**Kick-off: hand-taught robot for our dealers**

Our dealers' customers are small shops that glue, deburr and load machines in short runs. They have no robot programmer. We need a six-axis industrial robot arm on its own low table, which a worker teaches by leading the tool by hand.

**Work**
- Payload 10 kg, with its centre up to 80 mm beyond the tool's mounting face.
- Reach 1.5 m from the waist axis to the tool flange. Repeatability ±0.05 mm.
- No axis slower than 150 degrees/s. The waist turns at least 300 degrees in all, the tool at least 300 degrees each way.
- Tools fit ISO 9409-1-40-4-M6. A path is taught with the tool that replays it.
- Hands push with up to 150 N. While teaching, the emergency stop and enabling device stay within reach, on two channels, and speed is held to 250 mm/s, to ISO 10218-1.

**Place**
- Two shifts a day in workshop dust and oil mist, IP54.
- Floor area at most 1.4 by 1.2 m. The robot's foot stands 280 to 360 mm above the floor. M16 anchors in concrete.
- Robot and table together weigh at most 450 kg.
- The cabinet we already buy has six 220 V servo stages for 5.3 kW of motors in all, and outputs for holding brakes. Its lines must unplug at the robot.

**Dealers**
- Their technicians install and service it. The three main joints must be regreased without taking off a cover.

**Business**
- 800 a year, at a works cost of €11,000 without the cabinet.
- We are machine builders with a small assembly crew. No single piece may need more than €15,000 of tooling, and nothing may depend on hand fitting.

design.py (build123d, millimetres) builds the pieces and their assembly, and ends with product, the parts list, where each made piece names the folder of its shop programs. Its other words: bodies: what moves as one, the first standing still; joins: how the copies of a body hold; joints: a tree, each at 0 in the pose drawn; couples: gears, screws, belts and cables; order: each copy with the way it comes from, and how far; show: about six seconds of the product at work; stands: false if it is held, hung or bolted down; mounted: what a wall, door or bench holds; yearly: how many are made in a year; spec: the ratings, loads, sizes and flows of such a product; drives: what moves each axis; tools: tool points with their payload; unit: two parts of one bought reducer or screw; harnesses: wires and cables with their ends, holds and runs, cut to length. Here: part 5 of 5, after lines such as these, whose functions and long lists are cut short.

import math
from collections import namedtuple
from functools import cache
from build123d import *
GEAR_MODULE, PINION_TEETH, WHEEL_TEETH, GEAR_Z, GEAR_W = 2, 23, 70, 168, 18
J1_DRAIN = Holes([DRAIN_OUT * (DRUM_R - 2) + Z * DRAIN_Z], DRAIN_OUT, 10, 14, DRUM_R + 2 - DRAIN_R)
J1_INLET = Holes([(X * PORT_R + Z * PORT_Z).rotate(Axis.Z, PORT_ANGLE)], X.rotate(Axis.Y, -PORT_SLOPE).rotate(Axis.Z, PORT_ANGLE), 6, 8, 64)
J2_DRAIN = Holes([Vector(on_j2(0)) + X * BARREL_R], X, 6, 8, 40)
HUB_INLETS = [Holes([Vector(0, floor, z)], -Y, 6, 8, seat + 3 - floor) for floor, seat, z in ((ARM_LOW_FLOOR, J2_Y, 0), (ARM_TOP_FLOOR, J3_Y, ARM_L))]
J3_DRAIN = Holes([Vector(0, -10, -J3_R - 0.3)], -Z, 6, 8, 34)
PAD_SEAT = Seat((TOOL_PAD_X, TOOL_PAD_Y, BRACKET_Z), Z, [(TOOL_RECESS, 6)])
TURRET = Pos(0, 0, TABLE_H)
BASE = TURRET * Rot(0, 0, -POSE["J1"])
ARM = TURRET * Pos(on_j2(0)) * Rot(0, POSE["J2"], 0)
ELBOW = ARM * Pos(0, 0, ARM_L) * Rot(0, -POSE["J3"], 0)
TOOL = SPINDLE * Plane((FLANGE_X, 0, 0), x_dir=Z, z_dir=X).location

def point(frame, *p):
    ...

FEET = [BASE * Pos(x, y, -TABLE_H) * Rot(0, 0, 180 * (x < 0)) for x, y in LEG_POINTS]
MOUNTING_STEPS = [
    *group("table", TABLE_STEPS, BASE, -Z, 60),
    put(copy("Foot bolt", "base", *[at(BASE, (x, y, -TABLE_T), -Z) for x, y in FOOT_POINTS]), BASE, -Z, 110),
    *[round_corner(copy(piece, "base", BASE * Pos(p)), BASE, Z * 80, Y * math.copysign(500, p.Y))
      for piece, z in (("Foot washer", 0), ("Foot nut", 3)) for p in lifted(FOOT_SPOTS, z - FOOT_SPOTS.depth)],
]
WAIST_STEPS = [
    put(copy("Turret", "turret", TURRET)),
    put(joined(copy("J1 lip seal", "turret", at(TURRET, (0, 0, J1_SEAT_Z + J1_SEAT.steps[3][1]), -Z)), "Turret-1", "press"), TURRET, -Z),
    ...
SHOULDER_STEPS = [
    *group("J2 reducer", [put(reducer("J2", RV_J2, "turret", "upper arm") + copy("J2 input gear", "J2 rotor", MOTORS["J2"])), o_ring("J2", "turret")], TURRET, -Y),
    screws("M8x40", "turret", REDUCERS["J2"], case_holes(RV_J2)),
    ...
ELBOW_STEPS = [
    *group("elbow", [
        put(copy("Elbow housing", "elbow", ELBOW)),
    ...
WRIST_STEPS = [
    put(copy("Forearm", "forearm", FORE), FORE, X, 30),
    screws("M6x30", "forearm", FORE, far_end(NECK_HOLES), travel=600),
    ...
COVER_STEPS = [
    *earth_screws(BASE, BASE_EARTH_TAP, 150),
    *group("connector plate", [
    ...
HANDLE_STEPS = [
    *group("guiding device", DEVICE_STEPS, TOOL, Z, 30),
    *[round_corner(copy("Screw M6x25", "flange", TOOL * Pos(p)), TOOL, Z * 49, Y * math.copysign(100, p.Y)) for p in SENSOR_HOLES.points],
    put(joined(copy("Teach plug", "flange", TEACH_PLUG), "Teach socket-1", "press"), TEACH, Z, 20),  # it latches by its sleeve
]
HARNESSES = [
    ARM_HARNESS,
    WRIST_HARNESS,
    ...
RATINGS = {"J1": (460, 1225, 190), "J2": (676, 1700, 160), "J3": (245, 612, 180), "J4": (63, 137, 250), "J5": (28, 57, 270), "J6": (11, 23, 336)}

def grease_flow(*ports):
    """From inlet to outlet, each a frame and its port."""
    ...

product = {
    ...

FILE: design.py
    "couples": [
        {"follows": "J1 gear", "drive": "J1", "ratio": -32.54, "between": ["J1 centre gear-1", "J1 reducer output-1"], "unit": True},
        {"follows": "J1 rotor", "drive": "J1 gear", "ratio": -WHEEL_TEETH / PINION_TEETH, "between": ["Waist pinion-1", "J1 centre gear-1"]},
        {"follows": "J2 rotor", "drive": "J2", "ratio": 141, "between": ["J2 input gear-1", "J2 reducer output-1"], "unit": True},
        {"follows": "J3 rotor", "drive": "J3", "ratio": -107.66, "between": ["J3 input gear-1", "J3 reducer output-1"], "unit": True},
        {"follows": "J4 shaft", "drive": "J4", "ratio": -80, "between": ["J4 wave generator-1", "J4 reducer output-1"], "unit": True},
        {"follows": "J4 rotor", "drive": "J4 shaft", "between": ["Motor pulley-1", "Roll pulley-1"], "belt": "J4 belt-1"},
        {"follows": "J5 input", "drive": "J5", "ratio": -100, "between": ["J5 wave generator-1", "J5 reducer output-1"], "unit": True},
        {"follows": "J5 rotor", "drive": "J5 input", "between": ["Motor pulley-2", "Bend pulley-1"], "belt": "J5 belt-1"},
        {"follows": "J6 rotor", "drive": "J6", "ratio": -50, "between": ["J6 wave generator-1", "J6 reducer output-1"], "unit": True},
    ],
    "drives": [{"joint": joint, "by": [f"{joint} motor stator-1", f"{joint} motor rotor-1"], "rated": rated, "peak": peak, "speed": speed, "brake": True}
               for joint, (rated, peak, speed) in RATINGS.items()],
    "tools": [{"on": "Handle bracket-1", "at": point(TOOL, PAD_SEAT.at), "payload_kg": 10}],
    "harnesses": HARNESSES,
    "order": WAIST_STEPS + SHOULDER_STEPS + ELBOW_STEPS + WRIST_STEPS + COVER_STEPS + HANDLE_STEPS + MOUNTING_STEPS,
    "mounted": [f"Table foot-{k + 1}" for k in range(len(FEET))],  # each by an M16 floor anchor
    "stands": False,
    "show": [
        {"move": {"J1": 35, "J2": 38, "J3": -42, "J4": 0, "J5": 41, "J6": -20}, "seconds": 1.3},
        {"move": {"J1": -25, "J2": 46, "J3": -25, "J4": 35, "J5": 32, "J6": 70}, "seconds": 1.2},
        {"move": {"J1": -75, "J2": -12, "J3": -22, "J4": 90, "J5": 125, "J6": 160}, "seconds": 1.2},
        {"move": {"J1": -135, "J2": 34, "J3": -50, "J4": 0, "J5": 47, "J6": -20}, "seconds": 1.3},
        {"move": {"J1": 0, "J2": 0, "J3": 0, "J4": 0, "J5": 0, "J6": 0}, "seconds": 1.5},
    ],
    "spec": {"grams": 375000, "volts": 220, "watts": 5300, "mates": [["Tool flange-1", "PCD 40"], ["Handle bracket-1", "PCD 40"]],
             "flows": [grease_flow((TURRET, J1_INLET), (BASE, J1_DRAIN)), grease_flow((ARM, HUB_INLETS[0]), (TURRET, J2_DRAIN)), grease_flow((ARM, HUB_INLETS[1]), (ELBOW, J3_DRAIN))]},
}
